**Low-profile automated guided tug for pallet dollies**

**Why**
- Our customers move pallets on dollies by hand between stores and lines. They want this done without a driver, and without altering their dollies or their halls.

**What it must do**
- Drive under a dolly, take hold of it unaided, and tow it either way along the painted lines and floor tags already in place.
- Tow 1,000 kg at 0.8 m/s or more.
- Couple within 20 s.
- Brake from full speed with full load within 1.2 m, also on a wet floor.
- Turn round on the spot in a 1.9 m circle.
- Run on 24 V with 300 W of rated drive power, and tow for 2 h on one battery.
- Let one person change the battery without tools. It may weigh 15 kg at most.
- When dead, let go of its dolly and be pushed aside, with no hand under the load.

**What it must fit**
- Dolly frame of 40 x 40 tube, 1,250 mm long, underside 240 mm over the floor.
- Cross members 1,140 ±2 mm over their outer faces; two inner bearers 224 mm over theirs.
- 560 mm clear between the dolly's castors; a 1,200 x 800 pallet on top.

**Where it works**
- Indoors among people, to ISO 3691-4.
- Level floors, up to 8 mm out of flat. Rigid parts stay 15 mm clear of a flat floor.
- Mass of the tug: 140 kg. It is hoisted for service.

**Business**
- 60 a year; works cost under €15,000.
- We are a small steel fabrication and machining shop. There is no money for dies or moulds, and two fitters do all assembly.

The designer's answer:

**What 1,000 kg asks of a small tug**

The dolly carries its own load, so the tug only has to pull, brake and steer. I allow the full 140 kg for the tug and a rolling coefficient of 0.018: 1,140 x 9.81 x 0.018 = 201 N.

The harder case is braking. Some play between tug and dolly is unavoidable. If the tug brakes at 580 N while 6 mm of play closes, the two meet with about 3 J. With an assumed give of 1.1 kN/mm and the brakes still on, one stop sees about 3,100 N. The coupling is laid out for 2,500 N so far, and for 600 N across; guides, screws and end bulkheads have to be worked out anew.

**Taking hold of an unaltered dolly**

Lifting the dolly would give plenty of grip, but it means raising about 10 kN in a body barely 200 mm high. A single tow pin needs a catch on every dolly, and lets the load swing.

Instead, four steel stops rise 50 mm, each into a corner between a cross member and the end of a bearer. Their inner faces are 1,144 mm apart lengthwise, which leaves 2 to 6 mm of play on 1,140 ±2. Sideways there are 10 mm each way. Raised, they reach 269 mm and overlap the frame by 29 mm, or 21 mm on a floor 8 mm out.

Each stop is a 60 x 48 C45 block with an induction-hardened head, sliding in an acetal guide. Under 3,100 N it bends at only about 8 MPa. The size comes from the two springs, the fork and the bearing faces.

Springs raise the stops, and an actuator only pulls them down. If a stop meets the dolly or a hand, it waits there with light spring force while the actuator's pin runs out of open hooks. A direct screw drive would press with its full 1,300 N. Letting go with the braking load still on needs an estimated 820 N, still to be tested, against those 1,300 N. At 7 mm/s a stroke takes 7 s.

**Driving and steering under a 240 mm frame**

A single steered drive wheel needs its steering gear above it. Over a 180 mm wheel, the deck's underside at 216 mm leaves 36 mm. Two fixed wheels at mid-length, steered by their speed difference, need nothing above them and turn the tug about its centre.

Motors in line with the axle don't fit: two tyres take 160 mm and two motors with brakes and encoders 342 mm, which leaves no width for gearboxes. Right-angle gearboxes let the motors lie lengthwise.

Each 150 W motor gives 0.48 N m. Through 30:1 at 92% that is 13.2 N m a wheel, or 293 N for both on a 90 mm radius, against the 201 N needed. At 100 rpm the tug runs at 0.94 m/s. The 35 N m peak would exceed the tyres' grip, so the controller caps the pull at 500 N.

Each wheel sits overhung on a 25 mm axle in two 6005 bearings. The outer one carries 440 x 52/31 = 740 N on a straight run, and a side force of 300 N at the tread can add 300 x 90/31 = 870 N. Together that is about a quarter of its static rating. The gearbox carries torque only.

**Keeping the drive wheels on the floor**

With four castors and two rigid drive wheels, a dip would take the grip away. Each gear motor therefore hangs on a swing arm, pivoted 200 mm ahead of the axle, with 10 mm of travel each way. A spring compressed by 39 mm at 16.8 N/mm gives 655 N. With the arm's weight, this puts about 440 N on each wheel and leaves some 440 N on the castors. A screw sets the preload, so weld tolerances don't decide the grip.

**Stopping**

Spring-applied brakes of 0.8 N m give at least 2 x 0.8 x 30 / 0.09 = 533 N, and about 580 N with the gearboxes' losses. Through its arm, a tyre can take a quarter of its braking force off its own load, so dry tyres hold 2 x 0.8 x 440 / 1.2 = 587 N at an assumed grip of 0.8. That is too close to 580 N to rule out locking; the lower setting that the castors need (see Mass) gives room. Stronger brakes would only skid. On a wet floor, grip of about 320 N is the limit.

**A frame with a battery through it**

Square tube along the floor would take 40 mm of scarce height. I use a 6 mm floor plate with 4 mm webs and bulkheads standing on it. The battery slides across behind the axle, so the lengthwise webs continue over it as chords 36 mm deep. Gussets in the rear waist meet these chords, so a pull or knock runs straight across. The end bulkheads are 6 mm S355, because the stops' guides bolt to them. Two holes in each take the hoist.

The heads are pointed. Square ends of the same length would sweep 1.80 m instead of 1.73 m.

**Sixty a year without dies**

The cost limit decides the process. Frame plates are laser cut, most of them with tabs that find their own slots, so jigs stay simple. Covers are folded, with bends the brake can reach. One waist wall serves all four corners, and one stop serves left and right. The stops are milled, and pins and hubs turned. The arms' pivot bores are reamed after welding, while pins in the welding jig hold the cranks' pin holes in line. Gear motors, actuators, castors, scanners and controls are bought whole, since developing them for 60 to 240 pieces a year can't pay.

**Changing the battery**

A 24 V, 36 Ah pack weighs 9.5 kg, and about 12 kg with its drawer and door. It runs on acetal runners to a floating plug. A slam at 0.5 m/s carries 1.5 J, and two polyurethane buffers take it in 1.2 mm while the plug stands 4 mm clear. A sprung latch holds the drawer. I allow a sideways knock of 5 g, which is 590 N; its bolt and plastic case are to be tested with that.

**People, wiring and a dead tug**

A line camera in each head follows the painted line, whichever way the tug runs, and a tag reader looks down through the floor plate. A safety scanner in each head looks out through a slot. Stop buttons sit at opposite corners, beyond the dolly's ends. Both contactors feed all drives, so a stop button cuts traction and couplings alike.

Signal units stand on the left of the waists and power units on the right. Cables cross the bay in separate lanes through grommets, with free runs at the swing arms.

Under a hatch in the rear head, clear of the dolly, one handle opens both brakes and two others lower the stops through cables.

**Building and servicing it**

The frame is welded, reamed, tapped and coated. The drives on their arms go in next, then wheels and springs. Each crank is built up on the bench with its actuator, stops and guides, and lowered in whole. Castors, scanners, heads, electrics, side covers and battery follow. The top cover goes on last; its leads have loops, so it lifts 150 mm before they are unplugged.

**Check against the brief**

- Towing 1,000 kg: met by calculation, 293 N against 201 N. The spare 92 N covers a slope of only 0.8%, so this is a tug for level floors.
- Guidance both ways: a line camera at each end and one tag reader; to be tested.
- Speed: met, 0.94 m/s against 0.8 m/s.
- 24 V and 300 W: met, two motors of 150 W.
- Coupling: two strokes and a 30 mm creep take about 16 s; to be tested.
- Braking: with 201 N of rolling drag, about 0.7 m dry (0.8 m with the brakes set lower, see Mass), 1.0 m wet and 1.05 m wet in an 8 mm dip. The 1.2 m isn't shown for a wet floor: without drag it takes 1.6 m, and each 0.1 s of delay adds 0.09 m. Drag and delay have to be measured, and the top speed cut towards 0.8 m/s if need be.
- Turning circle: met, 1.73 m of 1.9 m.
- Towing time: 16 A x 201/293 + 3.5 A = 14.5 A, so nearly 2.5 h on a new pack; to be tested. The 2 h take 29 Ah, so a pack that holds less must be replaced.
- Battery: 12 kg of 15 kg, no tools; met.
- Dead tug: provided for. The pull on the stop handles, up to an estimated 150 N, is to be tested.
- Dolly width: met, 506 mm over the battery's pull, in 560 mm.
- Dolly height: met, but tight. The deck is at 219 mm, while the start button reaches about 228 mm. That leaves 12 mm, or 4 mm on the worst floor.
- Ground clearance: met, 20 mm under the lowest stud heads against 15 mm.
- Hoisting: provided for by the holes in the end bulkheads, with the cover off; to be tested.
- ISO 3691-4: to be assessed, with scanner fields and performance levels still to be worked out.
- Mass: an estimated 135 kg against 140 kg; to be weighed. All in steel, the tug would weigh 153 kg. I keep the steel frame because it is cheap to make, and its weight keeps the castors down against the drive springs. The top cover and the shells and guards of both heads are therefore aluminium, and so are the lugs and hinges welded to them. That takes off about 18 of the 28 kg they would weigh in steel. It makes their welding dearer and leaves some 440 N on the castors. On an 8 mm hump the front pair keeps about 180 N, and braking a full load in reverse takes a third of 580 N, or 193 N, off it: it would lift. The brakes must be set lower, to about 0.65 N m, and then tested there.
- Cost: not costed; parts and hours have to be set against €15,000, and against two fitters for 60 a year. Tabbed plates, repeated parts and bought drives serve it.

The play at the stops is a trade-off too. It lets them rise freely, and causes the knock worked out above.

design.py (build123d, millimetres) builds the pieces and their assembly, and ends with product, the parts list, where each made piece names the folder of its shop programs. Its other words: bodies: what moves as one, the first standing still; joins: how the copies of a body hold; joints: a tree, each at 0 in the pose drawn; stops: copies that meet at the end of a range; loops: pins that close a linkage; couples: gears, screws, belts and cables; rolls: how it runs on the floor; springs: their two ends; cables: drawn only; order: each copy with the way it comes from, and how far; show: about six seconds of the product at work; along: threaded on before the wire is fixed; carries: the load of its use; yearly: how many are made in a year; spec: the ratings, loads, sizes and flows of such a product; drives: what moves each axis. Part 1 of 4:

FILE: design.py
"""Under-ride guided tug for pallet dollies: 1000 kg, 24 V, two driven wheels and two rising couplings.

x runs across the tug (+x is its left side, with the battery door), y along it (the screen is at -y, the front), z up.
What both ends share is drawn for the rear end, and what both sides share for the left side.
"""

import math

from build123d import *


# Sheet and plate
THIN, SHEET, WEB, PLATE, HEAVY, BAR, SLAB = 2, 3, 4, 6, 8, 12, 15
TAB_W, TAB_H, TAB_PLAY = 30, 5, 0.2  # tabs that locate the frame's plates for welding
CLEAR = {3: 3.4, 4: 4.5, 5: 5.5, 6: 6.6, 8: 9, 10: 11, 12: 13.5}  # clearance holes, ISO 273
WIDE = {4: 5.5, 5: 6.6, 6: 9}  # holes in panels, heads and cover, which take up the tolerance of bends and welds
RUN = 0.04  # comes off a shaft that slides or turns in its hole
EDGE = 0.5  # lead-in chamfers
TAP_ROOM = 4  # a blind hole is drilled so much deeper than it is tapped
BUSH_WALL, BUSH_FIT = 1, 0.05  # wrapped bushes are sold so much over their H7 seat

# Plan
HALF_L, HALF_W = 863, 252.5
NOSE_R, NOSE_ANGLE = 80, 22.5
HEAD_Y, BAY_Y = 630, 280  # where the head's and the bay's full width ends
WAIST_X, SLANT = 165, 110  # half width of a waist; length of each slant that leads to it
APEX_Y = HALF_L + NOSE_R * (1 / math.cos(math.radians(NOSE_ANGLE)) - 1)
CORNER_Y = APEX_Y - HALF_W * math.tan(math.radians(NOSE_ANGLE))
FLARE = SLANT / (HALF_W - WAIST_X)

# Heights
GROUND = 25
FLOOR_Z = GROUND + PLATE
WALL_TOP, SHELL_TOP, SKIRT_Z, PANEL_TOP, DECK_Z = 176, 173, 179, 204, 219

# Top cover
CROWN_X, DECK_Y, SLOPE = 110, 625, 5  # the level middle, and the fall of the sides and heads
FALL = math.tan(math.radians(SLOPE))
UNDER_Z = DECK_Z - SHEET
NEAR_X = 216  # the cover's edge beside the green panels
FAR_X = HALF_W - 3  # the right side lies back by its screw heads
COVER_SCREW_X, COVER_SCREW_Y, COLLAR_D, COLLAR_H = 144, 380, 28, 5
COVER_LUG_Y, COVER_LUG_W, COVER_LUG_X, COVER_LUG_Z = 410, 30, 130, 150
SCREEN_W, SCREEN_L, SCREEN_H, SCREEN_Y = 208, 150, 8, 111  # y from the crease
SCREEN_CUT_W, SCREEN_CUT_L, SCREEN_DEEP = 192, 134, 30
GLASS_W, GLASS_L = 114, 86
STRAP_W, STRAP_X, STRAP_PITCH, STRAP_SCREW_X = 20, 104, 90, 60
HATCH_W, HATCH_Y, HATCH_L, HATCH_GAP = 184, 45, 143, 1.5
HINGE_X, HINGE_D, HINGE_L, HINGE_PIN = 55, 10, 50, 6
LOCK_Y, LOCK_D = 160, 19
LOCK_L, LOCK_FLAT, LOCK_CAM = 16, 16, 35  # the cam passes 1 under the ledge
LEDGE_W, LEDGE_L = 150, 16
BUTTON_X, BUTTON_Y = 188, 98  # stop buttons, start button and antenna; y from the crease
PANEL_THREAD, PANEL_HOLE, BARREL_L = 22, 22.3, 36  # IEC 60947-5-1
STOP_BUTTON_D, STOP_BUTTON_H, STOP_BUTTON_TRAVEL = 68, 17, 3
START_D, START_H, START_TRAVEL = 52, 22, 1.5
ANTENNA_D, ANTENNA_H = 88, 17
SENSOR_X, SENSOR_Y, SENSOR_SLOT = -98, 594, (10, 28)  # the dolly sensor looks up through it
SENSOR_SIZE, SENSOR_PITCH, SENSOR_SCREW_Z, SENSOR_LEAD_Z, SENSOR_GAP = (11, 31, 20), 25.4, -16, -8, 3  # z from its top, which lies so far under the deck
SENSOR_TAB_W = 36

# Heads
SLOT_Y, SLOT_Z0, SLOT_Z1 = 664, 48, 86  # the scanner looks through it
WINDOW_W, WINDOW_H, WINDOW_Z, WINDOW_R = 60, 14, 109, 3  # for the scanner's display
DIGIT_W, STATUS_D, STATUS_TURNS = 10, 4, (14, 24, 34)  # its digit and its three lamps
SHELL_CORNER, SHELL_FLANGE_X, SHELL_FLANGE_L = 5, 135, 200  # the slanted faces are folded in along their top
SHELL_FLANGE_W = 18
LAMP_X, LAMP_Z, LAMP_D, LAMP_BASE, LAMP_H = 145, 132, 50, 17, 32
SCANNER_Y, SCANNER_W, SCANNER_TOP, SCANNER_CONE, SCANNER_Z, SCANNER_ROUND, SCANNER_HOLE = 815, 80, 148, (76, 60), 50, 8, 84
CAMERA_Y, CAMERA_L, CAMERA_Z, HOOD_W, HOOD_L = 694, 50, (100, 145), 52, 42
CHEEK_Z, CHEEK_ROOT, CHEEK_TIP, CHEEK_END, CHEEK_FOOT = 120, 108, 40, 828, 75
CHEEK_SCREW_X, CHEEK_SCREW_PITCH, CHEEK_WAY_Y, CHEEK_WAY = 62, 80, 747, (40, 26)
SCANNER_SCREW_Y, CAMERA_SCREW_Y = (787, 812), (682, 706)
HEAD_LUG_X, HEAD_LUG_TOP, HEAD_EAR, HEAD_SHIFT = 190, 168, (228, 197), 1.5  # each lug may stand so much off its place
HEAD_BOLTS, HEAD_DOWEL, DOWEL = [(210, 67), (210, 186)], (210, 128), (8, 16)
RELEASE_X, RELEASE_L, RELEASE_BAR, SERVICE_Z = 55, 30, 44, 160  # three pull handles and the service socket under the hatch; a body is so much longer than its stroke
RELEASE_STROKE, RELEASE_PITCH, STOP_RELEASE_STROKE = 10, 8, 40  # the brakes' handle with its two cables, and the stops' handles

# Side panels and battery
SEAM_Y, SEAM = 95, 3
PANEL_X, WING_X, LIP_X, LIP_WHEEL_X = 218, 214, 226, 242  # edges of the top flange, the wings and the bottom flange
STUD_X, STUD_Y, STUD_HEAD, STUD_NECK, STUD_SHANK, STUD_PLAY, PANEL_SLIDE = 235, (-130, -250), 14, 8, 6, 0.6, 10
RETURN_SCREWS, RETURN_NOTCH, DRIVER_HOLE = [(234, 43), (234, 145)], (239, 38), 10
PULL_Y, PULL_Z, PULL_W, PULL_H, PULL_DEEP, PULL_RIM, PULL_LIP = 195, 169, 93, 34, 20, 3, 8
PULL_BOSSES, PULL_BOSS_H, LATCH_DEEP, LATCH_NOSE = [(-34, 7), (34, 7)], 8, 34, 77  # from the pull's middle
LATCH_NOTCH, LATCH_NOTCH_R = (100, 10), 3  # in the cover's skirt, behind the door
BOLT_W, BOLT_DROP, BOLT_TAIL, BOLT_TAB, BOLT_CATCH, BOLT_STROKE = 10, 7, 18, 26, 6, 8
DRAWER_W, DRAWER_H, DRAWER_BACK, TOOTH_L, TOOTH_H, DRAWER_OUT = 155, 90, -83, 20, 8, 200
HOLD_DOWN_X, HOLD_DOWN_GAP, HOLD_DOWN_STEP, HOLD_DOWN_H, HOLD_DOWN_LEAD = (40, 226), 2, 5, 14, (40, 10)
BATTERY_BACK, BATTERY_L, BATTERY_W, BATTERY_H, BATTERY_NOSE, BATTERY_SCREW_X, BATTERY_SCREW_Z = -108, 325, 145, 128, 5, (-50, 170), 105
HANDLE_X, HANDLE_WELL, HANDLE_BAR = 73, (120, 80, 36), (16, 10)  # over the centre of mass of pack and drawer
RUNNER_L, RUNNER_W, RUNNER_BED, RUNNER_LIP, RUNNER_H, RUNNER_PITCH, RUNNER_SINK = 350, 26, 6, 6.5, 18, 140, 0.5
RUNNER_RAMP, RUNNER_FLARE, RUNNER_LIP_L = (20, 3), (40, 5), 290  # lead-ins: length and depth
PLUG_Z, PLUG_PITCH, PLUG_PIN, PLUG_L, SLEEVE_D, SLEEVE_SINK = 80, 24, 6, 20, 10, 6
PILOT_Z, PILOT_D, PILOT_L = 60, 10, 8
PLUG_DEEP, PLUG_GAP = 28, 4  # the plug stands back from the shut battery, and its contacts have as much room ahead
BUMPER_Y, BUMPER_Z, BUMPER_D, BUMPER_H, BUMPER_STUD, BRACKET_W, BRACKET_TOP = 35, 100, 25, 15, 10, 48, 116  # the battery's buffers; y from each bulkhead

# Frame
SPINE_X = 24  # half the room between the lengthwise webs
WAIST_WEB_TOP, DRAWER_WAY_TOP, WEB_EAR, GUSSET_Y, GUSSET_Z = 128, 180, 14, (570, 640), 200
BAY_GUSSET_Y = (345, 290)  # toe and top of a waist web's gusset at the bay
BULKHEAD_Y, END_Y = 278, 654  # inner faces of the bay's and the ends' bulkheads
BAY_FLANGE_X, HEAD_FLANGE_X, FLOOR_X = 209, 247, 243.5
END_SHOULDER, SLING_X, SLING_D = (228, 199), 92, 24  # the tug is hoisted by two holes in each end bulkhead
BULKHEAD_TAB_X, BAY_TAB_Y, WAIST_TAB_Y = 100, (-230, 74), (320, 440)
WHEEL_WAY_X, WHEEL_WAY_Y, GEAR_WAY_X, GEAR_WAY_Y, CASTOR_WAY_Y = 134, (-112, SEAM_Y), 38, (-80, 52), 500  # openings in the floor
RAIL_Z, RAIL_SCREW_Z, RAIL_SCREW_Y, RAIL_LEG_W, LEG_SCREW = (156, 198), (166, 190), 200, 28, (266, 45)
GROMMET_HOLE, GROMMET_BORE = 35, 28
DUCT_X, DUCT_Z, HEAD_DUCT_X, HEAD_DUCT_Z = 70, 192, 101, 128
CASTOR_X, CASTOR_Y, SHELF_Y = 126, 584, 540
CASTOR_D, CASTOR_W, CASTOR_H, CASTOR_TRAIL, CASTOR_PLATE, CASTOR_HOLES = 75, 25, 100, 25, (67, 77, 2.5), (51.5, 61.5)

# Drive; places along the axle are x on the left side
WHEEL_D, WHEEL_W = 180, 80
AXLE_Z = WHEEL_D / 2
WHEEL_X, RIM_D, HUB_X, HUB_L = 195, 150, 191, 36
RATIO, GEAR_X, GEAR_W, MOTOR_X, MOTOR_Y = 30, 43, 92, 88, -70
MOTOR_D, MOTOR_L, ENCODER_D, ENCODER_L, GLAND_TURN = 76, 120, 44, 22, 30
BRAKE_D, BRAKE_L, BRAKE_PCD, BRAKE_BORE, BRAKE_TURN, LEVER_AT, LEVER_R = 56, 29, 50, 8, 60, 136, 56
ARM_X, ARM_R, ARM_BOSS_R, ARM_PCD = 139, 54, 18, 84
SPIGOT_D, SPIGOT_X, FLANGE_D, FLANGE_T, BARREL_D, HOUSING_END = 60, 134, 102, 8, 62, 190
BEARING_BORE, BEARING_D, BEARING_W, BEARING_X, SHOULDER_D = 25, 47, 12, (137, 168), 41  # 6005-2RS
SEAT_FIT, BORE_FIT = 0.01, 0.02  # k5 on the axle, N7 in the housing
CIRCLIP_D, CIRCLIP_T, CIRCLIP_GROOVE = 49.5, 1.75, 1.85  # DIN 472
SEAL_BORE, SEAL_W, SEAL_X, SEAL_FIT = 30, 7, 182.5, 0.2
AXLE_X, AXLE_END, STUB_D, STUB_END, AXLE_TAP = 62, 226, 20, 135, 26
GEAR_KEY, WHEEL_KEY = (6, 6, 32, 3.5, 90), (8, 7, 25, 4, 208)  # DIN 6885 A: width, height, length, depth in the shaft, x
WASHER_D, LOCK_WASHER = 40, (10.7, 16.6, 2.5)

# Suspension
PIVOT_Y, PIVOT_Z, PIVOT_D, TUBE_D, TUBE_STEP, TUBE_L = -200, 50, 16, 32, 24, 72
END_PLAY, CLIP_ROOM = 0.5, 0.8  # beside a hub and under an E-clip; they take up tab play and powder
LUG_X, LUG_R, LUG_TAIL, LUG_TAIL_H = 129, 18, 84, 12
TUBE_X = LUG_X + HEAVY + END_PLAY + 1
OUTER_LUG_X = TUBE_X + TUBE_L + 1 + END_PLAY
TRAVEL = 10  # of the wheel, up and down
SWING = round(math.degrees(math.asin(TRAVEL / -PIVOT_Y)), 2)
WHEEL_NOTCH = 66  # half the room that skirt and side rail leave for a wheel
BUFFER_X, BUFFER_ARM, BUFFER_D, BUFFER_H, BUFFER_CROWN, BUFFER_TAP, PAD_W, PAD_L = 175, 60, 30, 32, 45, 12, 52, 144
SPRING_X, SPRING_Z, SPRING_D, SPRING_WIRE, SPRING_COILS, SPRING_L, SPRING_FREE = 112, 160, 45, 5.5, 9, 110, 149
EAR_Y, EAR_H = -113, 50
SEAT_D, SEAT_T, SEAT_SPIGOT, CUP_T, CUP_BORE, CUP_DEEP, ADJUSTER_L = 48, 6, 10, 10, 12.5, 5, 80
WELD_NUT, WELD_NUT_PILOT, WELD_NUT_HOLE = (12, 19, 10), (14.8, 1.4), 15  # DIN 929 M12: thread, flats and height; its pilot, and the hole that centres it
SPRING_Y = EAR_Y - SEAT_T

# Couplings
STOP_X, STOP_W, STOP_FACE, STOP_BACK, STOP_R, STOP_EDGE, STOP_TOP, STOP_GAP = 152, 60, 572, 620, 8, 3, 219, 2
STROKE, STOP_Y, STOP_Z, STOP_BORE, STOP_DEEP = 50, 593, 112, 13, 78  # y of its pin, z of its foot
FORK_W, FORK_H, FORK_END, FORK_R = 12, 22, 19, 4.5  # the slot in its foot; its end from the pin
STOP_PIN_Z, STOP_PIN_D, STOP_PIN_L, STOP_PIN_HEAD, STOP_PIN_THREAD = 122, 8, 30, (13, 5.5), (6, 11, 4.6, 2.6)  # ISO 7379; the thread and its neck
STOP_SPRING_D, STOP_SPRING_WIRE, STOP_SPRING_COILS, STOP_SPRING_FREE = 12, 1, 48, 245
STOP_SPRINGS, MANDREL_D, MANDREL_L, MANDREL_PLUG = [(k * 16, k * 12.5) for k in (-1, 1)], 9, 74, 6  # on a diagonal through the pin's middle
FLAG_D, PROBE_Z, PROBE_D, PROBE_L, PROBE_GAP = 8, 176, 12, 50, 1.5  # the stop sensor, and the bolt's head that it sees
GUIDE_Z, GUIDE_H, GUIDE_SIDE, GUIDE_FRONT, GUIDE_R, GUIDE_PLAY, GUIDE_SLOT = 158, 47, 12, 16, 22, 0.3, (22, 30)
GUIDE_SCREWS, GUIDE_TAP = [(x, z) for x in (-22, 22) for z in (12, 37)], 21
RIB_X, RIB_L, RIB_TOE, RIB_TOP = 196, 64, 12, 202  # the gusset outside each guide
CRANK_Z, CRANK_R, CRANK_GAP, CRANK_HUB_D, CRANK_EYE = 135, 75, 21, 22, 12
BEAM_L, BEAM_W, HOOK_FLARE = 316, 36, 6
HANGER_X, HANGER_D, HANGER_PLAY, TIE_AT, TIE_EAR, TIE_FLATS, TIE_TAP = 15, 29, 0.3, (20, -55), 16, 8, 12
ARM_KNEE, ARM_NECK, ARM_EYE, ARM_SLOT, ARM_PLAY = (54, 3.5), 11, 9, (69, 79.5), 0.4  # a lift arm, from the crank's axis with the beam level
ARM_TIP_R = 87.5  # its tip is round about that axis, and passes the end of the stop's fork
HORN_R, HORN_W, HORN_TIP, HORN_SLOT = 60, 40, 11, (10, 5)
STAY_Y, SHEATH_D, FERRULE = 562, 5, (6, 10, 12)  # the front release's sheath ends here; its ferrule's thread, flats and head
PIN_D, PIN_HOLE, PIN_HEAD, PIN_GROOVE, ACCESS_D = 10, 10.2, 14, 8, 18
CRANK_HUB_L = 2 * (SPINE_X - 1 - END_PLAY)
JOURNAL_D = CRANK_HUB_D - 2.2
CRANK_REACH = math.sqrt(CRANK_R**2 - (STROKE / 2) ** 2)
CRANK_SWEEP = math.degrees(math.asin(STROKE / 2 / CRANK_R))  # each way from level
CRANK_Y = STOP_Y - CRANK_REACH
SLOT_RISE = (STOP_PIN_Z + STROKE / 2 - CRANK_Z) * CRANK_REACH / CRANK_R  # the arms' slots, over the crank's axis
BEAM_RISE = SLOT_RISE + PIN_D / 2  # its underside
ROD_PIN = (CRANK_Y - STROKE / 2, CRANK_Z - CRANK_REACH)
ACTUATOR_L, ACTUATOR_EYE, ACTUATOR_OFFSET, ACTUATOR_CAN = 155, 20, 38, 102
ANCHOR_PIN = (ROD_PIN[0] - ACTUATOR_L, ROD_PIN[1])
CLIPS = {8: (16, 1), 12: (23, 1.3)}  # DIN 6799: outside diameter and thickness by groove
PIVOT_GROOVE, CLIP_PLAY, PIN_TIP = 12, 0.05, 3

# Electrics
TRAY_W, TRAY_L, TRAY_Y, POST_H, POST_PITCH = 96, 128, 415, 100, (76, 114)
TRAY_Z = FLOOR_Z + POST_H + SHEET
UNIT_X, UNIT_Y, UNIT_SIZE, UNIT_H, UNIT_FOOT, CONVERTER_SIZE = 87, 410, (84, 116), 36, 14, (64, 64)  # the cased units stand beside the spine
SAFETY_SIZE = (84, 144)
PORT_H, SOCKET_D, SOCKET_H, SOCKET_PITCH = 6, 12, 10, 28  # M12, IEC 61076-2-101, with room for fingers
M12_D, M12_L, M12_THREAD, ELBOW_AT, ELBOW_ARM = 15, 44, 8, 22, 32  # the moulded plugs, straight and angled
BOARD_SIZE, BOARD_HOLES, BOARD_HOLE, BOARD_T, BOARD_RISE = (100, 80), (90, 70), 3.2, 1.6, 5
READER_Y, READER_SIZE, MOUNT_W, MOUNT_L, MOUNT_T, MOUNT_PITCH, READER_PITCH = -150, (40, 56, 30), 46, 130, 10, 112, 72
CONTACTOR_AT, FUSE_AT, PRECHARGE_AT = [(-190, 172), (-190, 126)], (-190, 218), (-190, 258)  # behind the right panel
CONTACTOR_H, FUSE_H, FOOT_T, FOOT_PITCH = 70, 30, 4, 62
# Sockets on each unit's top, row by row from the bay outward
VEHICLE_PORTS = [("reader", "safety", "supply"), ("antenna", "rear camera", "rear board"), ("driver", "service", "battery"), ("front board", "front camera", "screen")]
SAFETY_PORTS = [("coil 1", "coil 2", "left brake"), ("precharge", "right brake", "front scanner"), ("supply", "driver", "front stop"), ("vehicle", "rear scanner", "rear stop"),
                ("front board", "rear board")]
DRIVER_PORTS = [("left motor", "right motor"), ("minus", "plus"), ("left encoder", "right encoder"), ("safety", "vehicle")]
CONVERTER_PORTS = [("input", "vehicle"), ("switch", "safety")]
SCREW_TERMINALS = ("left motor", "right motor", "minus", "plus")
DOCK_PORTS = {"plus": (PLUG_PITCH / 2, 0), "minus": (-PLUG_PITCH / 2, 0)}
CONTACTOR_PORTS = {"outer": (-12, -3), "inner": (12, -3), "coil": (0, 13)}
FUSE_PORTS = {"plus in": (15, 12), "minus in": (15, -12), "plus out": (-15, 12), "minus out": (-15, -12), "control": (15, 0),
              "switched": (-15, 0), "front coupling": (0, -12), "rear coupling": (0, 12)}
PRECHARGE_PORTS = {"in": (15, 0), "out": (-15, 0), "coil": (0, 0)}
GLANDS = {"motor": (100, 48), "brake": (144, 36), "encoder": (160, 31)}  # along the motor, and from its axis
PLUG_X, SCREEN_PLUG = 22, (86, 0)  # plugs of scanner, line camera and screen
BOARD_PORTS = {"controller": (16, -30), "actuator": (19, 29), "drive": (44, 16), "left lamp": (-1, 29), "right lamp": (-30, 29), "sensor": (-14, 29),
               "left stop": (-18, -33), "right stop": (-31, -33), "safety": (-41, 16)}

# Standard parts: head diameter (or width across flats) and height
HEADS = {("ISO4762", 3): (5.5, 3), ("ISO4762", 4): (7, 4), ("ISO4762", 5): (8.5, 5), ("ISO4762", 6): (10, 6), ("ISO4762", 8): (13, 8),
         ("ISO7380", 4): (7.6, 2.2), ("ISO7380", 5): (9.5, 2.75), ("ISO7380", 8): (14, 4.4), ("ISO10642", 4): (8.96, 2.48), ("ISO10642", 6): (13.44, 3.72),
         ("ISO4017", 8): (13, 5.3), ("ISO4017", 10): (16, 6.4), ("ISO4017", 12): (18, 7.5)}
SCREWS = {
    "Seat screw": ("ISO4762", 8, 20), "Adjusting screw": ("ISO4017", 12, ADJUSTER_L), "Housing screw": ("ISO4762", 8, 30), "Wheel bolt": ("ISO4017", 10, 30),
    "Castor screw": ("ISO4762", 8, 12), "Guide screw": ("ISO4762", 6, 25), "Cheek screw": ("ISO4762", 6, 10), "Sensor screw": ("ISO4762", 5, 10),
    "Tab screw": ("ISO4762", 3, 16), "Mount screw": ("ISO4762", 5, 16), "Reader screw": ("ISO4762", 4, 12), "Tray screw": ("ISO7380", 5, 10),
    "Board screw": ("ISO4762", 3, 6), "Foot screw": ("ISO4762", 5, 10), "Runner screw": ("ISO10642", 4, 10), "Latch screw": ("ISO7380", 4, 12),
    "Battery screw": ("ISO7380", 5, 10), "Return screw": ("ISO7380", 5, 10), "Rail screw": ("ISO7380", 4, 6),
    "Cover screw": ("ISO10642", 6, 14), "Screen screw": ("ISO7380", 4, 8), "Cam screw": ("ISO7380", 4, 6), "Buffer screw": ("ISO7380", 8, 16),
    "Stop flag": ("ISO4017", FLAG_D, 8), "Tie screw": ("ISO7380", 5, 10),
}
CLINCH_HOLE, STANDOFF_D = 6.4, 4.2

# Worked out
SHELF_TOP = CASTOR_H + HEAVY
STOP_SPRING_L = STOP_Z + STOP_DEEP - SHELF_TOP
PROBE_FACE = STOP_BACK + HEADS["ISO4017", FLAG_D][1] + PROBE_GAP
SENSOR_Z = UNDER_Z - SENSOR_GAP
SENSOR_TAB_X = -SENSOR_X + SENSOR_SIZE[0] / 2
AXLE_COLLAR, AXLE_SEAT_END = (x + BEARING_W for x in BEARING_X)
CAM_Z = -LOCK_L - 0.1
END_FACE = END_Y + PLATE
BAY_FACE = BULKHEAD_Y + WEB
DRAWER_Y = (SEAM_Y + WEB + BULKHEAD_Y) / 2
DRAWER_Z = FLOOR_Z + RUNNER_BED
RUNNER_X = BATTERY_BACK + RUNNER_L / 2
RUNNER_SCREW_Y = (RUNNER_W + RUNNER_LIP) / 2
DOCK_X = BATTERY_BACK - PLUG_GAP - PLUG_DEEP / 2
BRACKET_X = BATTERY_BACK - BUMPER_H - HEAVY / 2
BOLT_SINK = PULL_DEEP + 1  # from the door's face to the latch's bolt
LEVER_RATIO = round(math.degrees(1 / LEVER_R), 2)  # degrees of a brake's lever for each mm of its cable
HATCH_END = HATCH_Y + HATCH_GAP / 2 + HATCH_L
UP = (Align.CENTER, Align.CENTER, Align.MIN)
SIDES = (1, -1)  # left, right
FRONT, REAR = Rot(0, 0, 180), Location()
ENDS = (FRONT, REAR)
HEAD_TILT = Pos(0, DECK_Y, DECK_Z) * Rot(-SLOPE, 0, 0)


# Features that many pieces use

def disc(d, low, high, mode=Mode.ADD):
    with Locations((0, 0, low)):
        Cylinder(d / 2, high - low, align=UP, mode=mode)


def block(x0, x1, y0, y1, z0, z1, mode=Mode.ADD):
    with Locations(((x0 + x1) / 2, (y0 + y1) / 2, (z0 + z1) / 2)):
        Box(abs(x1 - x0), abs(y1 - y0), abs(z1 - z0), mode=mode)


def patch(x0, x1, y0, y1, radius=0, mode=Mode.ADD):
    with Locations(((x0 + x1) / 2, (y0 + y1) / 2)):
        if radius:
            RectangleRounded(abs(x1 - x0), abs(y1 - y0), radius, mode=mode)
        else:
            Rectangle(abs(x1 - x0), abs(y1 - y0), mode=mode)


def holes(d, *places):
    with Locations(*places):
        Circle(d / 2, mode=Mode.SUBTRACT)


def outline(corners, mode=Mode.ADD):
    corners = [tuple(c)[:2] for c in corners]
    area = sum(a[0] * b[1] - a[1] * b[0] for a, b in zip(corners, corners[1:] + corners[:1]))
    Polygon(*(corners if area > 0 else corners[::-1]), align=None, mode=mode)


def rims(builder, *circles):
    """The round edges about z that have these (diameter, z)."""
    return builder.edges().filter_by(GeomType.CIRCLE).filter_by(lambda e: any(abs(2 * e.radius - d) < 0.01 and abs(e.arc_center.Z - z) < 0.01 for d, z in circles))


def corner(builder, *places):
    return [builder.vertices().sort_by_distance(Vector(*p))[0] for p in places]


def beside(points, distance):
    """The line that runs at a distance to the left of points."""
    points = [Vector(*p) for p in points]
    lefts = [(b - a).normalized().rotate(Axis.Z, 90) for a, b in zip(points, points[1:])]
    mitres = [lefts[0], *((a + b) / (1 + a.dot(b)) for a, b in zip(lefts, lefts[1:])), lefts[-1]]
    return [(p.X + m.X * distance, p.Y + m.Y * distance) for p, m in zip(points, mitres)]


def folded(points, thick, radii=None):
    """Section of a sheet that is folded at the corners of points and lies to their left; the inner radii are one thickness unless given."""
    back = beside(points, thick)
    with BuildSketch() as section:
        outline([*points, *back[::-1]])
        for k, radius in enumerate(radii or [thick] * (len(points) - 2), 1):
            a, b, c = (Vector(*p) for p in points[k - 1:k + 2])
            inner, outer = (back[k], points[k]) if (b - a).cross(c - b).Z > 0 else (points[k], back[k])
            fillet(corner(section, inner), radius)
            fillet(corner(section, outer), radius + thick)
    return section.sketch


def both_ways(points):
    """A half outline at +x, and its mirror image on the way back."""
    return [*points, *[(-x, y) for x, y in points[::-1] if x]]


def bay_slant(x):
    return x, BAY_Y + (HALF_W - x) * FLARE


def head_slant(x):
    return x, HEAD_Y - (HALF_W - x) * FLARE


def nose_y(x):
    return APEX_Y - abs(x) * math.tan(math.radians(NOSE_ANGLE))


def drop(x):
    """How far the cover lies below its crown at x."""
    return max(abs(x) - CROWN_X, 0) * FALL


def shoulder(side):
    """The cover's sloping side, seen from its crown."""
    return Pos(side * CROWN_X, 0, 0) * Rot(0, side * SLOPE, 0)


def down_slope(x):
    return math.copysign((abs(x) - CROWN_X) / math.cos(math.radians(SLOPE)), x)


def on_shoulder(x, y):
    return shoulder(math.copysign(1, x)) * Pos(down_slope(x), y, 0)


def facing(origin, way, x_dir=None):
    """Puts a piece's origin there, with its z that way."""
    return Plane(origin, x_dir=x_dir or ((0, 1, 0) if abs(way[0]) == 1 else (1, 0, 0)), z_dir=way).location


def on_nose(side):
    """A lamp's seat on the head's slanted face."""
    turn = math.radians(NOSE_ANGLE)
    return facing((side * LAMP_X, nose_y(LAMP_X), LAMP_Z), (side * math.sin(turn), math.cos(turn), 0), (0, 0, 1))


def sockets(rows):
    """Places on a unit's top, from its middle."""
    return {name: ((k - (len(row) - 1) / 2) * SOCKET_PITCH, (n - (len(rows) - 1) / 2) * SOCKET_PITCH) for n, row in enumerate(rows) for k, name in enumerate(row)}


CROSSWISE = Plane((0, 0, 0), x_dir=(1, 0, 0), z_dir=(0, -1, 0))  # sketches in x and z; a plate is extruded back from it, toward +y
WALL_LINE = [(BAY_FLANGE_X, BAY_FACE), bay_slant(BAY_FLANGE_X), bay_slant(WAIST_X), head_slant(WAIST_X), head_slant(HEAD_FLANGE_X), (HEAD_FLANGE_X, END_FACE)]
POSTS = [(a * POST_PITCH[0] / 2, TRAY_Y + b * POST_PITCH[1] / 2) for a in SIDES for b in SIDES]
BOARD_SCREWS = [(a * BOARD_HOLES[1] / 2, TRAY_Y + b * BOARD_HOLES[0] / 2) for a in SIDES for b in SIDES]
CASTOR_BOLTS = [(a * CASTOR_HOLES[0] / 2, b * CASTOR_HOLES[1] / 2) for a in SIDES for b in SIDES]
ARM_BOLTS = [(ARM_PCD / 2 * math.cos(math.radians(a)), ARM_PCD / 2 * math.sin(math.radians(a))) for a in range(45, 360, 90)]
BUFFERS = [(s * BUFFER_X, PIVOT_Y + k * BUFFER_ARM) for s in SIDES for k in (-1, 1)]
RUNNER_SCREWS = [(RUNNER_X + k * RUNNER_PITCH, DRAWER_Y + s * (DRAWER_W / 2 + 0.5 + RUNNER_LIP - RUNNER_SCREW_Y)) for s in SIDES for k in (-1, 0, 1)]
UNIT_SCREWS = [(x * UNIT_X, y * UNIT_Y + s * (size[1] + UNIT_FOOT) / 2) for x, y, size in ((1, -1, UNIT_SIZE), (1, 1, SAFETY_SIZE), (-1, -1, UNIT_SIZE), (-1, 1, CONVERTER_SIZE)) for s in SIDES]
FOOT_SCREWS = [(x + s * FOOT_PITCH / 2, y) for x, y in (*CONTACTOR_AT, FUSE_AT, PRECHARGE_AT) for s in SIDES] + [(DOCK_X, DRAWER_Y + s * FOOT_PITCH / 2) for s in SIDES]
PANEL_SCREWS = [(s * y, z) for y, z in ((RAIL_SCREW_Y, RAIL_SCREW_Z[0]), LEG_SCREW) for s in SIDES]
SKIRT_SCREWS = [(s * RAIL_SCREW_Y, RAIL_SCREW_Z[1]) for s in SIDES]
MOUNT_SCREWS = [(0, READER_Y + s * MOUNT_PITCH / 2) for s in SIDES]
BRACKETS = [(SEAM_Y + WEB, 1), (BULKHEAD_Y, -1)]  # the bulkhead's face that each stands on, and the way it reaches
BULKHEAD_YS, DUCTS = (-BAY_FACE, SEAM_Y, BULKHEAD_Y), (-DUCT_X, 0, DUCT_X)  # each has three grommets


# The welded frame

def slot(x, y, along_x, across_x):
    with Locations((x, y)):
        Rectangle(along_x + 2 * TAB_PLAY, across_x + 2 * TAB_PLAY, mode=Mode.SUBTRACT)


def tabs(*places):
    for at in places:
        patch(at - TAB_W / 2, at + TAB_W / 2, FLOOR_Z - TAB_H, FLOOR_Z)


def make_floor_plate():
    inside = beside(WALL_LINE, SHEET)
    spine = SPINE_X + WEB
    edge = [(FLOOR_X, BAY_FACE), *inside[:3], (inside[2][0], CASTOR_WAY_Y), (spine, CASTOR_WAY_Y), (spine, END_Y)]
    with BuildPart() as floor:
        with BuildSketch() as plan:
            outline(both_ways([(x, -y) for x, y in edge[::-1]] + edge))
            fillet(corner(plan, *[(a * x, b * y) for x, y in inside[1:3] for a in SIDES for b in SIDES]), 2 * SHEET)
            fillet(corner(plan, *[(a * spine, b * CASTOR_WAY_Y) for a in SIDES for b in SIDES]), 20)
            for s in SIDES:
                patch(s * WHEEL_WAY_X, s * (HALF_W + 10), *WHEEL_WAY_Y, 6, Mode.SUBTRACT)
                patch(s * GEAR_WAY_X, s * HALF_W, *GEAR_WAY_Y, 12, Mode.SUBTRACT)
                for y in BULKHEAD_YS:
                    slot(s * BULKHEAD_TAB_X, y + WEB / 2, TAB_W, WEB)
                for y in (*BAY_TAB_Y, *WAIST_TAB_Y, *[-y for y in WAIST_TAB_Y]):
                    slot(s * (SPINE_X + WEB / 2), y, WEB, TAB_W)
                for x in (LUG_X, OUTER_LUG_X):
                    slot(s * (x + HEAVY / 2), PIVOT_Y, HEAVY, TAB_W)
            for y, way in BRACKETS:
                slot(BRACKET_X, y + way * BRACKET_W / 2, HEAVY, TAB_W)
            with Locations((0, READER_Y)):  # the tag reader looks through
                RectangleRounded(READER_SIZE[0], READER_SIZE[1] + 30, 6, mode=Mode.SUBTRACT)
            holes(CLEAR[8], *BUFFERS)
            holes(STUD_SHANK + TAB_PLAY, *[(STUD_X, y) for y in STUD_Y])
            holes(5, *UNIT_SCREWS, *FOOT_SCREWS, *MOUNT_SCREWS, *[(x, s * y) for x, y in POSTS for s in SIDES])
            holes(4, *RUNNER_SCREWS)
        extrude(amount=PLATE)
    return floor.part


def bulkhead():
    """Outline of a bulkhead of the bay, with its tabs and cable ways; its crown carries the deck."""
    step = BAY_FLANGE_X - 6
    outline(both_ways([(FLOOR_X, FLOOR_Z), (FLOOR_X, WALL_TOP), (step, WALL_TOP), (step, UNDER_Z - drop(step) - 4), (CROWN_X - 5, UNDER_Z)]))
    tabs(-BULKHEAD_TAB_X, BULKHEAD_TAB_X)
    holes(GROMMET_HOLE, *[(x, DUCT_Z) for x in DUCTS])


def make_front_bulkhead():
    with BuildPart() as plate:
        with BuildSketch(CROSSWISE):
            bulkhead()
            holes(WELD_NUT_HOLE, *[(s * SPRING_X, SPRING_Z) for s in SIDES])
        extrude(amount=-WEB)
    return plate.part


def make_middle_bulkhead():
    with BuildPart() as plate:
        with BuildSketch(CROSSWISE):
            bulkhead()
            for s in SIDES:  # the webs' top chords lie in these
                patch(s * (SPINE_X - TAB_PLAY), s * (SPINE_X + WEB + TAB_PLAY), DRAWER_WAY_TOP, DECK_Z, mode=Mode.SUBTRACT)
            holes(WIDE[5], *RETURN_SCREWS)
        extrude(amount=-WEB)
    return plate.part


def make_rear_bulkhead():
    with BuildPart() as plate:
        with BuildSketch(CROSSWISE):
            bulkhead()
            holes(DRIVER_HOLE, *RETURN_SCREWS)  # a driver reaches the left panel's screws through these
            with Locations((HALF_W - BOLT_SINK - (BOLT_W + PLUG_GAP - 1) / 2, PULL_Z - BOLT_DROP)):  # the battery's latch catches here, with room for the buffers to give
                RectangleRounded(BOLT_W + PLUG_GAP + 1, BOLT_W + 4, 1, mode=Mode.SUBTRACT)
        extrude(amount=-WEB)
    return plate.part


def make_end_bulkhead():
    """Only the rear one carries the three pull handles and the service socket."""
    side = HEAD_FLANGE_X - SHEET
    crown = DECK_Z - (END_FACE - DECK_Y) * FALL - SHEET * math.hypot(1, FALL)
    with BuildPart() as plate:
        with BuildSketch(CROSSWISE):
            outline(both_ways([(side, GROUND), (side, WALL_TOP), (END_SHOULDER[0], WALL_TOP), END_SHOULDER, (CROWN_X - 5, crown)]))
            holes(PANEL_HOLE, *[(k * RELEASE_X, DUCT_Z) for k in (-1, 0, 1)], (0, SERVICE_Z))
            for s in SIDES:
                holes(GROMMET_HOLE, (s * HEAD_DUCT_X, HEAD_DUCT_Z))
                holes(SLING_D, (s * SLING_X, DUCT_Z - 4))
                holes(CLEAR[6], *[(s * STOP_X + x, GUIDE_Z + z) for x, z in GUIDE_SCREWS])
                holes(PROBE_D + 0.4, (s * STOP_X, PROBE_Z))
                holes(DOWEL[0], (s * HEAD_DOWEL[0], HEAD_DOWEL[1]))
                holes(6, *[(s * x, z) for x, z in HEAD_BOLTS], *[(s * CHEEK_SCREW_X, CHEEK_Z + k * CHEEK_SCREW_PITCH / 2) for k in SIDES])
        extrude(amount=-PLATE)
    return plate.part


def make_bay_web():
    with BuildPart() as web:
        with BuildSketch(Plane.YZ):
            outline([(-BULKHEAD_Y, FLOOR_Z), (SEAM_Y, FLOOR_Z), (SEAM_Y, DRAWER_WAY_TOP), (BULKHEAD_Y, DRAWER_WAY_TOP), (BULKHEAD_Y, UNDER_Z), (-BULKHEAD_Y, UNDER_Z)])
            tabs(*BAY_TAB_Y)
            with Locations(((SEAM_Y - BULKHEAD_Y) / 2, (FLOOR_Z + UNDER_Z) / 2)), GridLocations(170, 0, 2, 1):  # hand holes
                RectangleRounded(135, 115, 25, mode=Mode.SUBTRACT)
        extrude(amount=WEB)
    return web.part


def make_waist_web():
    """One gusset backs the end bulkhead up to the stops' guides; the other meets the bay web's top chord."""
    with BuildPart() as web:
        with BuildSketch(Plane.YZ):
            outline([(BAY_FACE, FLOOR_Z), (END_Y, FLOOR_Z), (END_Y, GUSSET_Z), (GUSSET_Y[1], GUSSET_Z), (GUSSET_Y[0], WAIST_WEB_TOP),
                     (BAY_GUSSET_Y[0], WAIST_WEB_TOP), (BAY_GUSSET_Y[1], GUSSET_Z), (BAY_FACE, GUSSET_Z)])
            with Locations((CRANK_Y, CRANK_Z - WEB_EAR)):
                SlotCenterToCenter(2 * WEB_EAR, 2 * WEB_EAR, rotation=90)
            tabs(*WAIST_TAB_Y)
            slot(SHELF_Y + TAB_W / 2 + 5, CASTOR_H + HEAVY / 2, TAB_W, HEAVY)
            holes(PIN_HOLE, (CRANK_Y, CRANK_Z), ANCHOR_PIN)
            holes(ACCESS_D, ROD_PIN)
            patch(ANCHOR_PIN[0] + 25, ROD_PIN[0] - 25, FLOOR_Z + 22, WAIST_WEB_TOP - 22, 15, Mode.SUBTRACT)  # hand hole
        extrude(amount=WEB)
    return web.part


def make_waist_wall():
    """Alike above and below its middle, so that it serves all four corners."""
    with BuildPart() as wall:
        with BuildSketch():
            add(folded(WALL_LINE, SHEET))
        extrude(amount=(WALL_TOP - GROUND) / 2, both=True)
    return wall.part


def make_castor_shelf():
    slant, fold = beside(WALL_LINE, SHEET)[3:5]
    spine = SPINE_X + WEB
    with BuildPart() as shelf:
        with BuildSketch() as plan:
            outline([(spine, SHELF_Y), (slant[0] + (SHELF_Y - slant[1]) / FLARE, SHELF_Y), fold, (fold[0], END_Y), (spine, END_Y)])
            fillet(corner(plan, fold), 2 * SHEET)
            patch(SPINE_X + 0.5, spine, SHELF_Y + 5, SHELF_Y + 5 + TAB_W)
            holes(8, *[(CASTOR_X + x, CASTOR_Y + y) for x, y in CASTOR_BOLTS])
            holes(MANDREL_PLUG + TAB_PLAY, *[(STOP_X + x, STOP_Y + y) for x, y in STOP_SPRINGS])
            slot(RIB_X + PLATE / 2, END_Y - RIB_L / 2, PLATE, TAB_W)
        extrude(amount=HEAVY / 2, both=True)
    return shelf.part


def make_guide_gusset():
    """It stands in the castor shelf, and backs the end bulkhead outside a stop's guide; it is welded from the side away from the guide."""
    toe, middle = END_Y - RIB_L, END_Y - RIB_L / 2
    with BuildPart() as gusset:
        with BuildSketch(Plane.YZ):
            outline([(toe, SHELF_TOP), (END_Y, SHELF_TOP), (END_Y, RIB_TOP), (END_Y - RIB_TOE, RIB_TOP), (toe, SHELF_TOP + RIB_TOE)])
            patch(middle - TAB_W / 2, middle + TAB_W / 2, SHELF_TOP - TAB_H, SHELF_TOP)
        extrude(amount=PLATE)
    return gusset.part


def make_sensor_tab():
    """It stands on the castor shelf, and holds the dolly sensor under the deck's slot."""
    with BuildPart() as tab:
        with BuildSketch(Plane.YZ):
            patch(-SENSOR_TAB_W / 2, SENSOR_TAB_W / 2, SHELF_TOP, SENSOR_Z + SENSOR_LEAD_Z)
            holes(3, *[(s * SENSOR_PITCH / 2, SENSOR_Z + SENSOR_SCREW_Z) for s in SIDES])
        extrude(amount=WEB)
    return tab.part


def make_cable_stay():
    """It sits between the front waist's webs, and takes the thrust of the release cable's sheath."""
    tongue, side = SPINE_X - TAB_PLAY, SPINE_X + WEB
    with BuildPart() as stay:
        with BuildSketch(CROSSWISE):
            outline(both_ways([(tongue, SHELF_TOP), (tongue, WAIST_WEB_TOP), (side, WAIST_WEB_TOP), (side, WAIST_WEB_TOP + BAR), (HORN_TIP, DUCT_Z)]))
            with Locations((0, DUCT_Z)):
                Circle(HORN_TIP)
            holes(FERRULE[0], (0, DUCT_Z))
        extrude(amount=-PLATE)
    return stay.part


def make_buffer_bracket():
    """It stands in the floor against a bulkhead (y = 0), and carries one of the battery's buffers."""
    with BuildPart() as bracket:
        with BuildSketch(Plane.YZ) as side:
            patch(0, BRACKET_W, FLOOR_Z, BRACKET_TOP)
            fillet(corner(side, (BRACKET_W, BRACKET_TOP)), 10)
            tabs(BRACKET_W / 2)
            holes(6, (BUMPER_Y, BUMPER_Z))
        extrude(amount=HEAVY / 2, both=True)
    return bracket.part


def make_spring_mandrel():
    """It is plug welded in the castor shelf, and keeps a stop's spring straight."""
    with BuildPart() as mandrel:
        disc(MANDREL_PLUG, 2 - HEAVY, 0)
        disc(MANDREL_D, 0, MANDREL_L)
        chamfer(rims(mandrel, (MANDREL_D, MANDREL_L)), 2)
        chamfer(rims(mandrel, (MANDREL_PLUG, 2 - HEAVY)), EDGE)
    return mandrel.part


def make_panel_stud():
    """It is plug welded in the floor from above; z = 0 is the floor's underside."""
    neck = THIN + STUD_PLAY
    with BuildPart() as stud:
        disc(STUD_HEAD, -neck - THIN, -neck)
        disc(STUD_NECK, -neck, 0)
        disc(STUD_SHANK, 0, PLATE - 2)
        chamfer(rims(stud, (STUD_SHANK, PLATE - 2)), EDGE)
    return stud.part


def make_hold_down():
    """A drawer that is pulled out unsupported tips until its teeth rise behind the step; lifted by its handle, it passes under."""
    (near, far), (lead, flare) = HOLD_DOWN_X, HOLD_DOWN_LEAD
    low, step = DRAWER_Z + DRAWER_H + HOLD_DOWN_GAP, DRAWER_BACK + TOOTH_L + DRAWER_OUT
    with BuildPart() as rail:
        with BuildSketch(CROSSWISE):
            outline([(near, low + HOLD_DOWN_STEP), (step, low + HOLD_DOWN_STEP), (step, low), (far - lead, low), (far, low + flare), (far, low + HOLD_DOWN_H), (near, low + HOLD_DOWN_H)])
        extrude(amount=-SLAB)
    return rail.part


def make_side_rail():
    with BuildPart() as rail:
        with BuildSketch(Plane.YZ):
            patch(-BAY_FACE, BAY_FACE, *RAIL_Z)
            patch(-WHEEL_NOTCH, WHEEL_NOTCH, AXLE_Z, WHEEL_D + 2, 10, Mode.SUBTRACT)  # the wheel comes off under it
            for s in SIDES:
                patch(s * (BAY_FACE - RAIL_LEG_W), s * BAY_FACE, GROUND + SHEET, RAIL_Z[0])
            holes(4, *PANEL_SCREWS, *SKIRT_SCREWS)
        extrude(amount=WEB)
    return rail.part


def make_pivot_lug():
    """It runs from the front bulkhead to past the rear buffer, and so stiffens the floor."""
    front, top = -BULKHEAD_Y - PIVOT_Y, PIVOT_Z + LUG_R
    with BuildPart() as lug:
        with BuildSketch(Plane.YZ):
            outline([(front, FLOOR_Z), (LUG_TAIL, FLOOR_Z), (LUG_TAIL, FLOOR_Z + LUG_TAIL_H), (LUG_R, top), (front, top)])
            tabs(0)
            holes(PIVOT_D, (0, PIVOT_Z))
        extrude(amount=HEAVY)
    return lug.part


def make_cover_lug():
    """Its top lies under the deck's slope; front and rear use one hole each."""
    wall, bend = WAIST_X - SHEET, 2 * PLATE
    under = lambda x: (x, DECK_Z - drop(x) - SHEET * math.hypot(1, FALL))
    top = Plane(Pos(0, 0, DECK_Z) * shoulder(1) * Pos(0, 0, -SHEET))
    reach = COVER_LUG_Y - COVER_SCREW_Y
    with BuildPart() as lug:
        with BuildSketch(CROSSWISE):
            add(folded([(wall, COVER_LUG_Z), under(wall), under(COVER_LUG_X + 5)], PLATE))
        extrude(amount=COVER_LUG_W / 2, both=True)
        with BuildSketch(top):
            patch(down_slope(COVER_LUG_X), down_slope(wall - bend), -reach - 12, reach + 12, 3)
            holes(6, *[(down_slope(COVER_SCREW_X), s * reach) for s in SIDES])
        extrude(amount=-PLATE)
    return lug.part


# The heads

def nose_line(start):
    return both_ways([(HALF_W, start), (HALF_W, CORNER_Y), (0, APEX_Y)])


def make_head_shell():
    bend_z, turn = SHELL_TOP - 2 * SHEET - 1, math.radians(NOSE_ANGLE)
    with BuildPart() as shell:
        with BuildSketch(Plane.XY.offset(GROUND)):
            add(folded(nose_line(HEAD_Y), SHEET, [SHEET, NOSE_R - SHEET, SHEET]))
        extrude(amount=SHELL_TOP - GROUND)
        fillet(shell.edges().filter_by(Axis.X).group_by(Axis.Y)[0], SHELL_CORNER)
        block(-HALF_W - 1, HALF_W + 1, SLOT_Y, APEX_Y, GROUND, SLOT_Z1, Mode.SUBTRACT)
        with BuildSketch(Plane.XY.offset(WINDOW_Z - WINDOW_H / 2)):  # its ends stand square to the rounded nose
            spread = math.tan(math.asin(WINDOW_W / 2 / (NOSE_R + SHEET)))
            outline(both_ways([(0, HALF_L - NOSE_R), (2 * NOSE_R * spread, HALF_L + NOSE_R)]))
        extrude(amount=WINDOW_H, mode=Mode.SUBTRACT)
        fillet(shell.edges().filter_by(lambda e: abs(e.length - SHEET) < 0.01 and abs(e.center().Z - WINDOW_Z) < WINDOW_H), WINDOW_R)
        with Locations(*[on_nose(s) for s in SIDES]):
            Hole(PANEL_HOLE / 2, SHEET + 1)
        for s in SIDES:
            across = Plane((s * SHELL_FLANGE_X, nose_y(SHELL_FLANGE_X), 0), x_dir=(s * math.sin(turn), math.cos(turn), 0), z_dir=(math.cos(turn), -s * math.sin(turn), 0))
            with BuildSketch(across):  # a relief at each end of the fold
                patch(-SHEET - 1, 1, bend_z, SHELL_TOP)
            extrude(amount=SHELL_FLANGE_L / 2 + SHEET, both=True, mode=Mode.SUBTRACT)
            with BuildSketch(across):
                add(folded([(0, bend_z), (0, SHELL_TOP), (-SHELL_FLANGE_W, SHELL_TOP)], SHEET))
            extrude(amount=SHELL_FLANGE_L / 2, both=True)
    return shell.part


def make_guard_rim():
    with BuildPart() as rim:
        with BuildSketch(Plane.XY.offset(GROUND)):
            add(folded(nose_line(SLOT_Y), SHEET, [SHEET, NOSE_R - SHEET, SHEET]))
        extrude(amount=SLOT_Z0 - GROUND)
    return rim.part


def make_guard_plate():
    inside = beside(nose_line(END_FACE), SHEET)
    with BuildPart() as guard:
        with BuildSketch() as plan:
            outline(inside)
            fillet(corner(plan, inside[1], inside[3]), SHEET)
            fillet(corner(plan, inside[2]), NOSE_R - SHEET)
            holes(SCANNER_HOLE, (0, SCANNER_Y - 3))
            with Locations((0, CAMERA_Y)):
                RectangleRounded(HOOD_W, HOOD_L, 6, mode=Mode.SUBTRACT)
        extrude(amount=-WEB)
    return guard.part


def make_head_lug():
    """It hangs on a dowel. The lower bolt is reached through the scanner's slot, the upper one over the shell."""
    with BuildPart() as lug:
        with BuildSketch(CROSSWISE):
            patch(HEAD_LUG_X, HALF_W - SHEET, SLOT_Z0, HEAD_LUG_TOP)
            patch(HEAD_LUG_X, HEAD_EAR[0], HEAD_LUG_TOP, HEAD_EAR[1])
            holes(WIDE[6], *HEAD_BOLTS)
            with Locations((HEAD_DOWEL[0], HEAD_DOWEL[1] - EDGE)):
                SlotCenterToCenter(2 * HEAD_SHIFT, DOWEL[0] + 2 * EDGE, mode=Mode.SUBTRACT)
        extrude(amount=PLATE / 2, both=True)
    return lug.part

def make_scanner_cheek():
    """Two of them hold the scanner and the line camera; the slots level the one and set the other's height."""
    side = SCANNER_W / 2
    with BuildPart() as cheek:
        with BuildSketch():
            add(folded([(side, CHEEK_END), (side, END_FACE), (CHEEK_FOOT, END_FACE)], SHEET))
        extrude(amount=CHEEK_ROOT / 2, both=True)
        with BuildSketch(Plane.YZ.offset(side)):
            for s in SIDES:
                outline([(CAMERA_SCREW_Y[1], s * CHEEK_ROOT / 2), (SCANNER_SCREW_Y[0], s * CHEEK_TIP / 2), (CHEEK_END, s * CHEEK_TIP / 2), (CHEEK_END, s * CHEEK_ROOT / 2)])
            with Locations(*[(y, 0) for y in (*CAMERA_SCREW_Y, SCANNER_SCREW_Y[0])]):
                SlotCenterToCenter(6, CLEAR[5], rotation=90)
            with Locations((SCANNER_SCREW_Y[1], 0)):
                Circle(CLEAR[5] / 2)
            with Locations((CHEEK_WAY_Y, 0)):  # an angled plug passes through
                RectangleRounded(*CHEEK_WAY, 4)
        extrude(amount=SHEET, mode=Mode.SUBTRACT)
        with Locations(*[facing((CHEEK_SCREW_X, END_FACE + SHEET, s * CHEEK_SCREW_PITCH / 2), (0, 1, 0)) for s in SIDES]):
            Hole(CLEAR[6] / 2, SHEET)
    return cheek.part


# The top cover: deck, head tops and skirts, welded into one

def cover_section():
    return folded(both_ways([(HALF_W, -drop(HALF_W)), (CROWN_X, 0)]), SHEET)


def side_line(bay_x):
    half = [bay_slant(bay_x), bay_slant(WAIST_X), head_slant(WAIST_X), head_slant(HALF_W)]
    return [(x, -y) for x, y in half[::-1]] + half


def make_deck():
    with BuildPart() as deck:
        with BuildSketch(CROSSWISE):
            add(cover_section())
        extrude(amount=DECK_Y, both=True)
        for side, bay_x in zip(SIDES, (NEAR_X, FAR_X)):
            with BuildSketch(Plane(shoulder(side))):
                outline([(side * down_slope(x), y) for x, y in [*side_line(bay_x), (HALF_W + 5, HEAD_Y), (HALF_W + 5, -HEAD_Y)]])
                with Locations(*[(side * down_slope(STOP_X), end * (STOP_FACE + STOP_BACK) / 2) for end in SIDES]):
                    RectangleRounded(STOP_W + 2 * STOP_GAP, STOP_BACK - STOP_FACE + 2 * STOP_GAP, STOP_R + STOP_GAP)
            extrude(amount=2 * SHEET, both=True, mode=Mode.SUBTRACT)
        with Locations(*[on_shoulder(COVER_SCREW_X, s * COVER_SCREW_Y) for s in SIDES]):
            Hole(WIDE[6] / 2, 2 * SHEET)
        with BuildSketch():
            with Locations(*[(s * SENSOR_X, s * SENSOR_Y) for s in SIDES]):
                RectangleRounded(*SENSOR_SLOT, 3)
        extrude(amount=-SHEET, mode=Mode.SUBTRACT)
    return deck.part


def head_top():
    """What both head tops share; the origin is the middle of the crease."""
    seen = lambda x, y, under=0: (x, (y - DECK_Y) * math.hypot(1, FALL) + (drop(x) + under) * FALL)
    crease_x, beyond = HALF_W - (HEAD_Y - DECK_Y) / FLARE, HALF_W + 5
    with BuildPart() as top:
        with BuildSketch(CROSSWISE):
            add(cover_section())
        extrude(amount=DECK_Y - APEX_Y - 5)
        with BuildSketch() as plan:
            outline(both_ways([seen(CROWN_X, DECK_Y, SHEET), seen(crease_x, DECK_Y, SHEET), seen(*head_slant(beyond)),
                               seen(beyond, nose_y(beyond)), seen(CROWN_X, nose_y(CROWN_X)), seen(0, APEX_Y)]))
            fillet(corner(plan, seen(0, APEX_Y)), NOSE_R)
        extrude(amount=-DECK_Z, mode=Mode.INTERSECT)
        with Locations(*[on_shoulder(s * BUTTON_X, BUTTON_Y) for s in SIDES]):
            Hole(PANEL_HOLE / 2, 2 * SHEET)
    return top.part


def make_front_top():
    with BuildPart() as top:
        add(head_top())
        with BuildSketch():
            with Locations((0, SCREEN_Y)):
                RectangleRounded(SCREEN_CUT_W, SCREEN_CUT_L, 2)
        extrude(amount=-SHEET, mode=Mode.SUBTRACT)
    return top.part


def make_rear_top():
    with BuildPart() as top:
        add(head_top())
        with BuildSketch():
            patch(-HATCH_W / 2 - HATCH_GAP, HATCH_W / 2 + HATCH_GAP, HATCH_Y - HATCH_GAP / 2, HATCH_END + HATCH_GAP, 5 + HATCH_GAP)
        extrude(amount=-SHEET, mode=Mode.SUBTRACT)
    return top.part


def trim_under(*tops):
    for top in tops:
        split(bisect_by=Plane(top * Pos(0, 0, -SHEET)), keep=Keep.BOTTOM)


def side_skirt(bay_x):
    with BuildPart() as skirt:
        with BuildSketch(Plane.XY.offset(SKIRT_Z)):
            add(folded(side_line(bay_x), THIN))
        extrude(amount=DECK_Z - SKIRT_Z)
        trim_under(Pos(0, 0, DECK_Z) * shoulder(1), REAR * HEAD_TILT * shoulder(1), FRONT * HEAD_TILT * shoulder(-1))
    return skirt.part


def left_skirt():
    with BuildPart() as skirt:
        add(side_skirt(NEAR_X))
        split(bisect_by=CROSSWISE.offset(-WHEEL_NOTCH), keep=Keep.BOTTOM)  # behind the panel it stops short of the wheel
    return skirt.part


def make_left_rear_skirt():
    """The battery's latch goes into its notch while the buffers give."""
    wide, high = LATCH_NOTCH
    with BuildPart() as skirt:
        add(left_skirt())
        with BuildSketch(Plane.YZ.offset(NEAR_X)):
            patch(PULL_Y - wide / 2, PULL_Y + wide / 2, SKIRT_Z - high, SKIRT_Z + high, LATCH_NOTCH_R)
        extrude(amount=-THIN, mode=Mode.SUBTRACT)
    return skirt.part


def make_left_front_skirt():
    with BuildPart() as skirt:
        add(left_skirt())
        mirror(about=Plane.XZ, mode=Mode.REPLACE)
    return skirt.part


def make_right_skirt():
    with BuildPart() as skirt:
        add(side_skirt(FAR_X))
        with Locations(*[facing((FAR_X, y, z), (1, 0, 0)) for y, z in SKIRT_SCREWS]):
            Hole(WIDE[4] / 2, THIN)
    return skirt.part


def make_head_skirt():
    start = beside(side_line(NEAR_X), THIN)[-1][1]
    with BuildPart() as skirt:
        with BuildSketch(Plane.XY.offset(SKIRT_Z)):
            add(folded(nose_line(start), THIN, [THIN, NOSE_R - THIN, THIN]))
        extrude(amount=DECK_Z - SKIRT_Z)
        trim_under(HEAD_TILT, *[HEAD_TILT * shoulder(s) for s in SIDES])
    return skirt.part


def make_hatch():
    with BuildPart() as hatch:
        with BuildSketch():
            patch(-HATCH_W / 2, HATCH_W / 2, HATCH_END - HATCH_L, HATCH_END, 5)
        extrude(amount=-SHEET)
        with BuildSketch():  # the flats keep the lock from turning
            with Locations((0, LOCK_Y)):
                Circle(LOCK_D / 2 + 0.1)
                Rectangle(LOCK_FLAT + 0.2, 2 * LOCK_D, mode=Mode.INTERSECT)
        extrude(amount=-SHEET, mode=Mode.SUBTRACT)
    return hatch.part


def make_hatch_ledge():
    """The hatch lies on it, and the lock's cam turns under it."""
    with BuildPart() as ledge:
        with BuildSketch():
            RectangleRounded(LEDGE_W, LEDGE_L, 3)
        extrude(amount=-BAR)
    return ledge.part


def make_screen_strap():
    """Two of them draw the screen down on the gasket that it is sold with."""
    with BuildPart() as strap:
        with BuildSketch(CROSSWISE):
            add(folded(both_ways([(-STRAP_X, -SHEET), (-STRAP_X, -SCREEN_DEEP - THIN)]), THIN))
        extrude(amount=STRAP_W / 2, both=True)
        with Locations(*[(s * STRAP_SCREW_X, 0, -SCREEN_DEEP) for s in SIDES]):
            Hole(CLEAR[4] / 2, THIN)
    return strap.part


def make_screw_collar():
    with BuildPart() as collar:
        disc(COLLAR_D, 0, COLLAR_H)
        chamfer(rims(collar, (COLLAR_D, COLLAR_H)), 2)
        with Locations((0, 0, COLLAR_H)):
            CounterSinkHole(CLEAR[6] / 2, HEADS["ISO10642", 6][0] / 2, counter_sink_angle=90)
    return collar.part


# Side panels and battery drawer

def wing(face_x, end, top):
    """Outline of the flat of a panel's slanted end, from the end of its bend to its tip."""
    bend = 2 * THIN * math.tan(math.atan(1 / FLARE) / 2) / math.hypot(1, FLARE)
    line = [(x, end * y) for x, y in (bay_slant(face_x - bend), bay_slant(top))][::end]
    outline([*line, *beside(line, THIN)[::-1]])


def side_panel(face_x, line, section, winged, low, high):
    """A panel that is folded upright along line and lengthwise along section; the ends in winged are slanted."""
    bend = 2 * THIN
    wing_y = bay_slant(face_x)[1] - bend * math.tan(math.atan(1 / FLARE) / 2)
    start = -wing_y if -1 in winged else line[0][1]
    end = wing_y if 1 in winged else line[-1][1] - bend
    flanged_top = len(section) > 2 and section[-1][1] == section[-2][1]
    with BuildPart() as panel:
        with BuildSketch(Plane.XY.offset(GROUND - THIN + bend)):
            add(folded(line, THIN))
        extrude(amount=high - bend * flanged_top - (GROUND - THIN + bend))
        with BuildSketch(CROSSWISE.offset(-start)):
            add(folded(section, THIN))
        extrude(amount=start - end)
        for way in winged:
            with BuildSketch(Plane.XY.offset(low)):
                wing(face_x, way, WING_X)
            extrude(amount=high - low - (THIN + 0.2) * flanged_top)
            if flanged_top:  # the top flange reaches over the wing, which is notched for the cover's skirt
                with BuildSketch(Plane.XY.offset(high)):
                    outline([(x, way * y) for x, y in [(PANEL_X, wing_y), (face_x - bend, wing_y), bay_slant(face_x - bend), bay_slant(PANEL_X)]])
                extrude(amount=-THIN)
                with BuildSketch(Plane.XY.offset(SKIRT_Z - 2)):
                    tip = [(x, way * y) for x, y in (bay_slant(PANEL_X + 2), bay_slant(WING_X - 1))][::way]
                    outline([*beside(tip, -1), *beside(tip, THIN + 1)[::-1]])
                extrude(amount=high - THIN - SKIRT_Z + 2, mode=Mode.SUBTRACT)
    return panel.part


def clear_wheel():
    block(LIP_X, LIP_WHEEL_X, -WHEEL_D / 2, WHEEL_D / 2 + 2, 0, GROUND + 1, Mode.SUBTRACT)
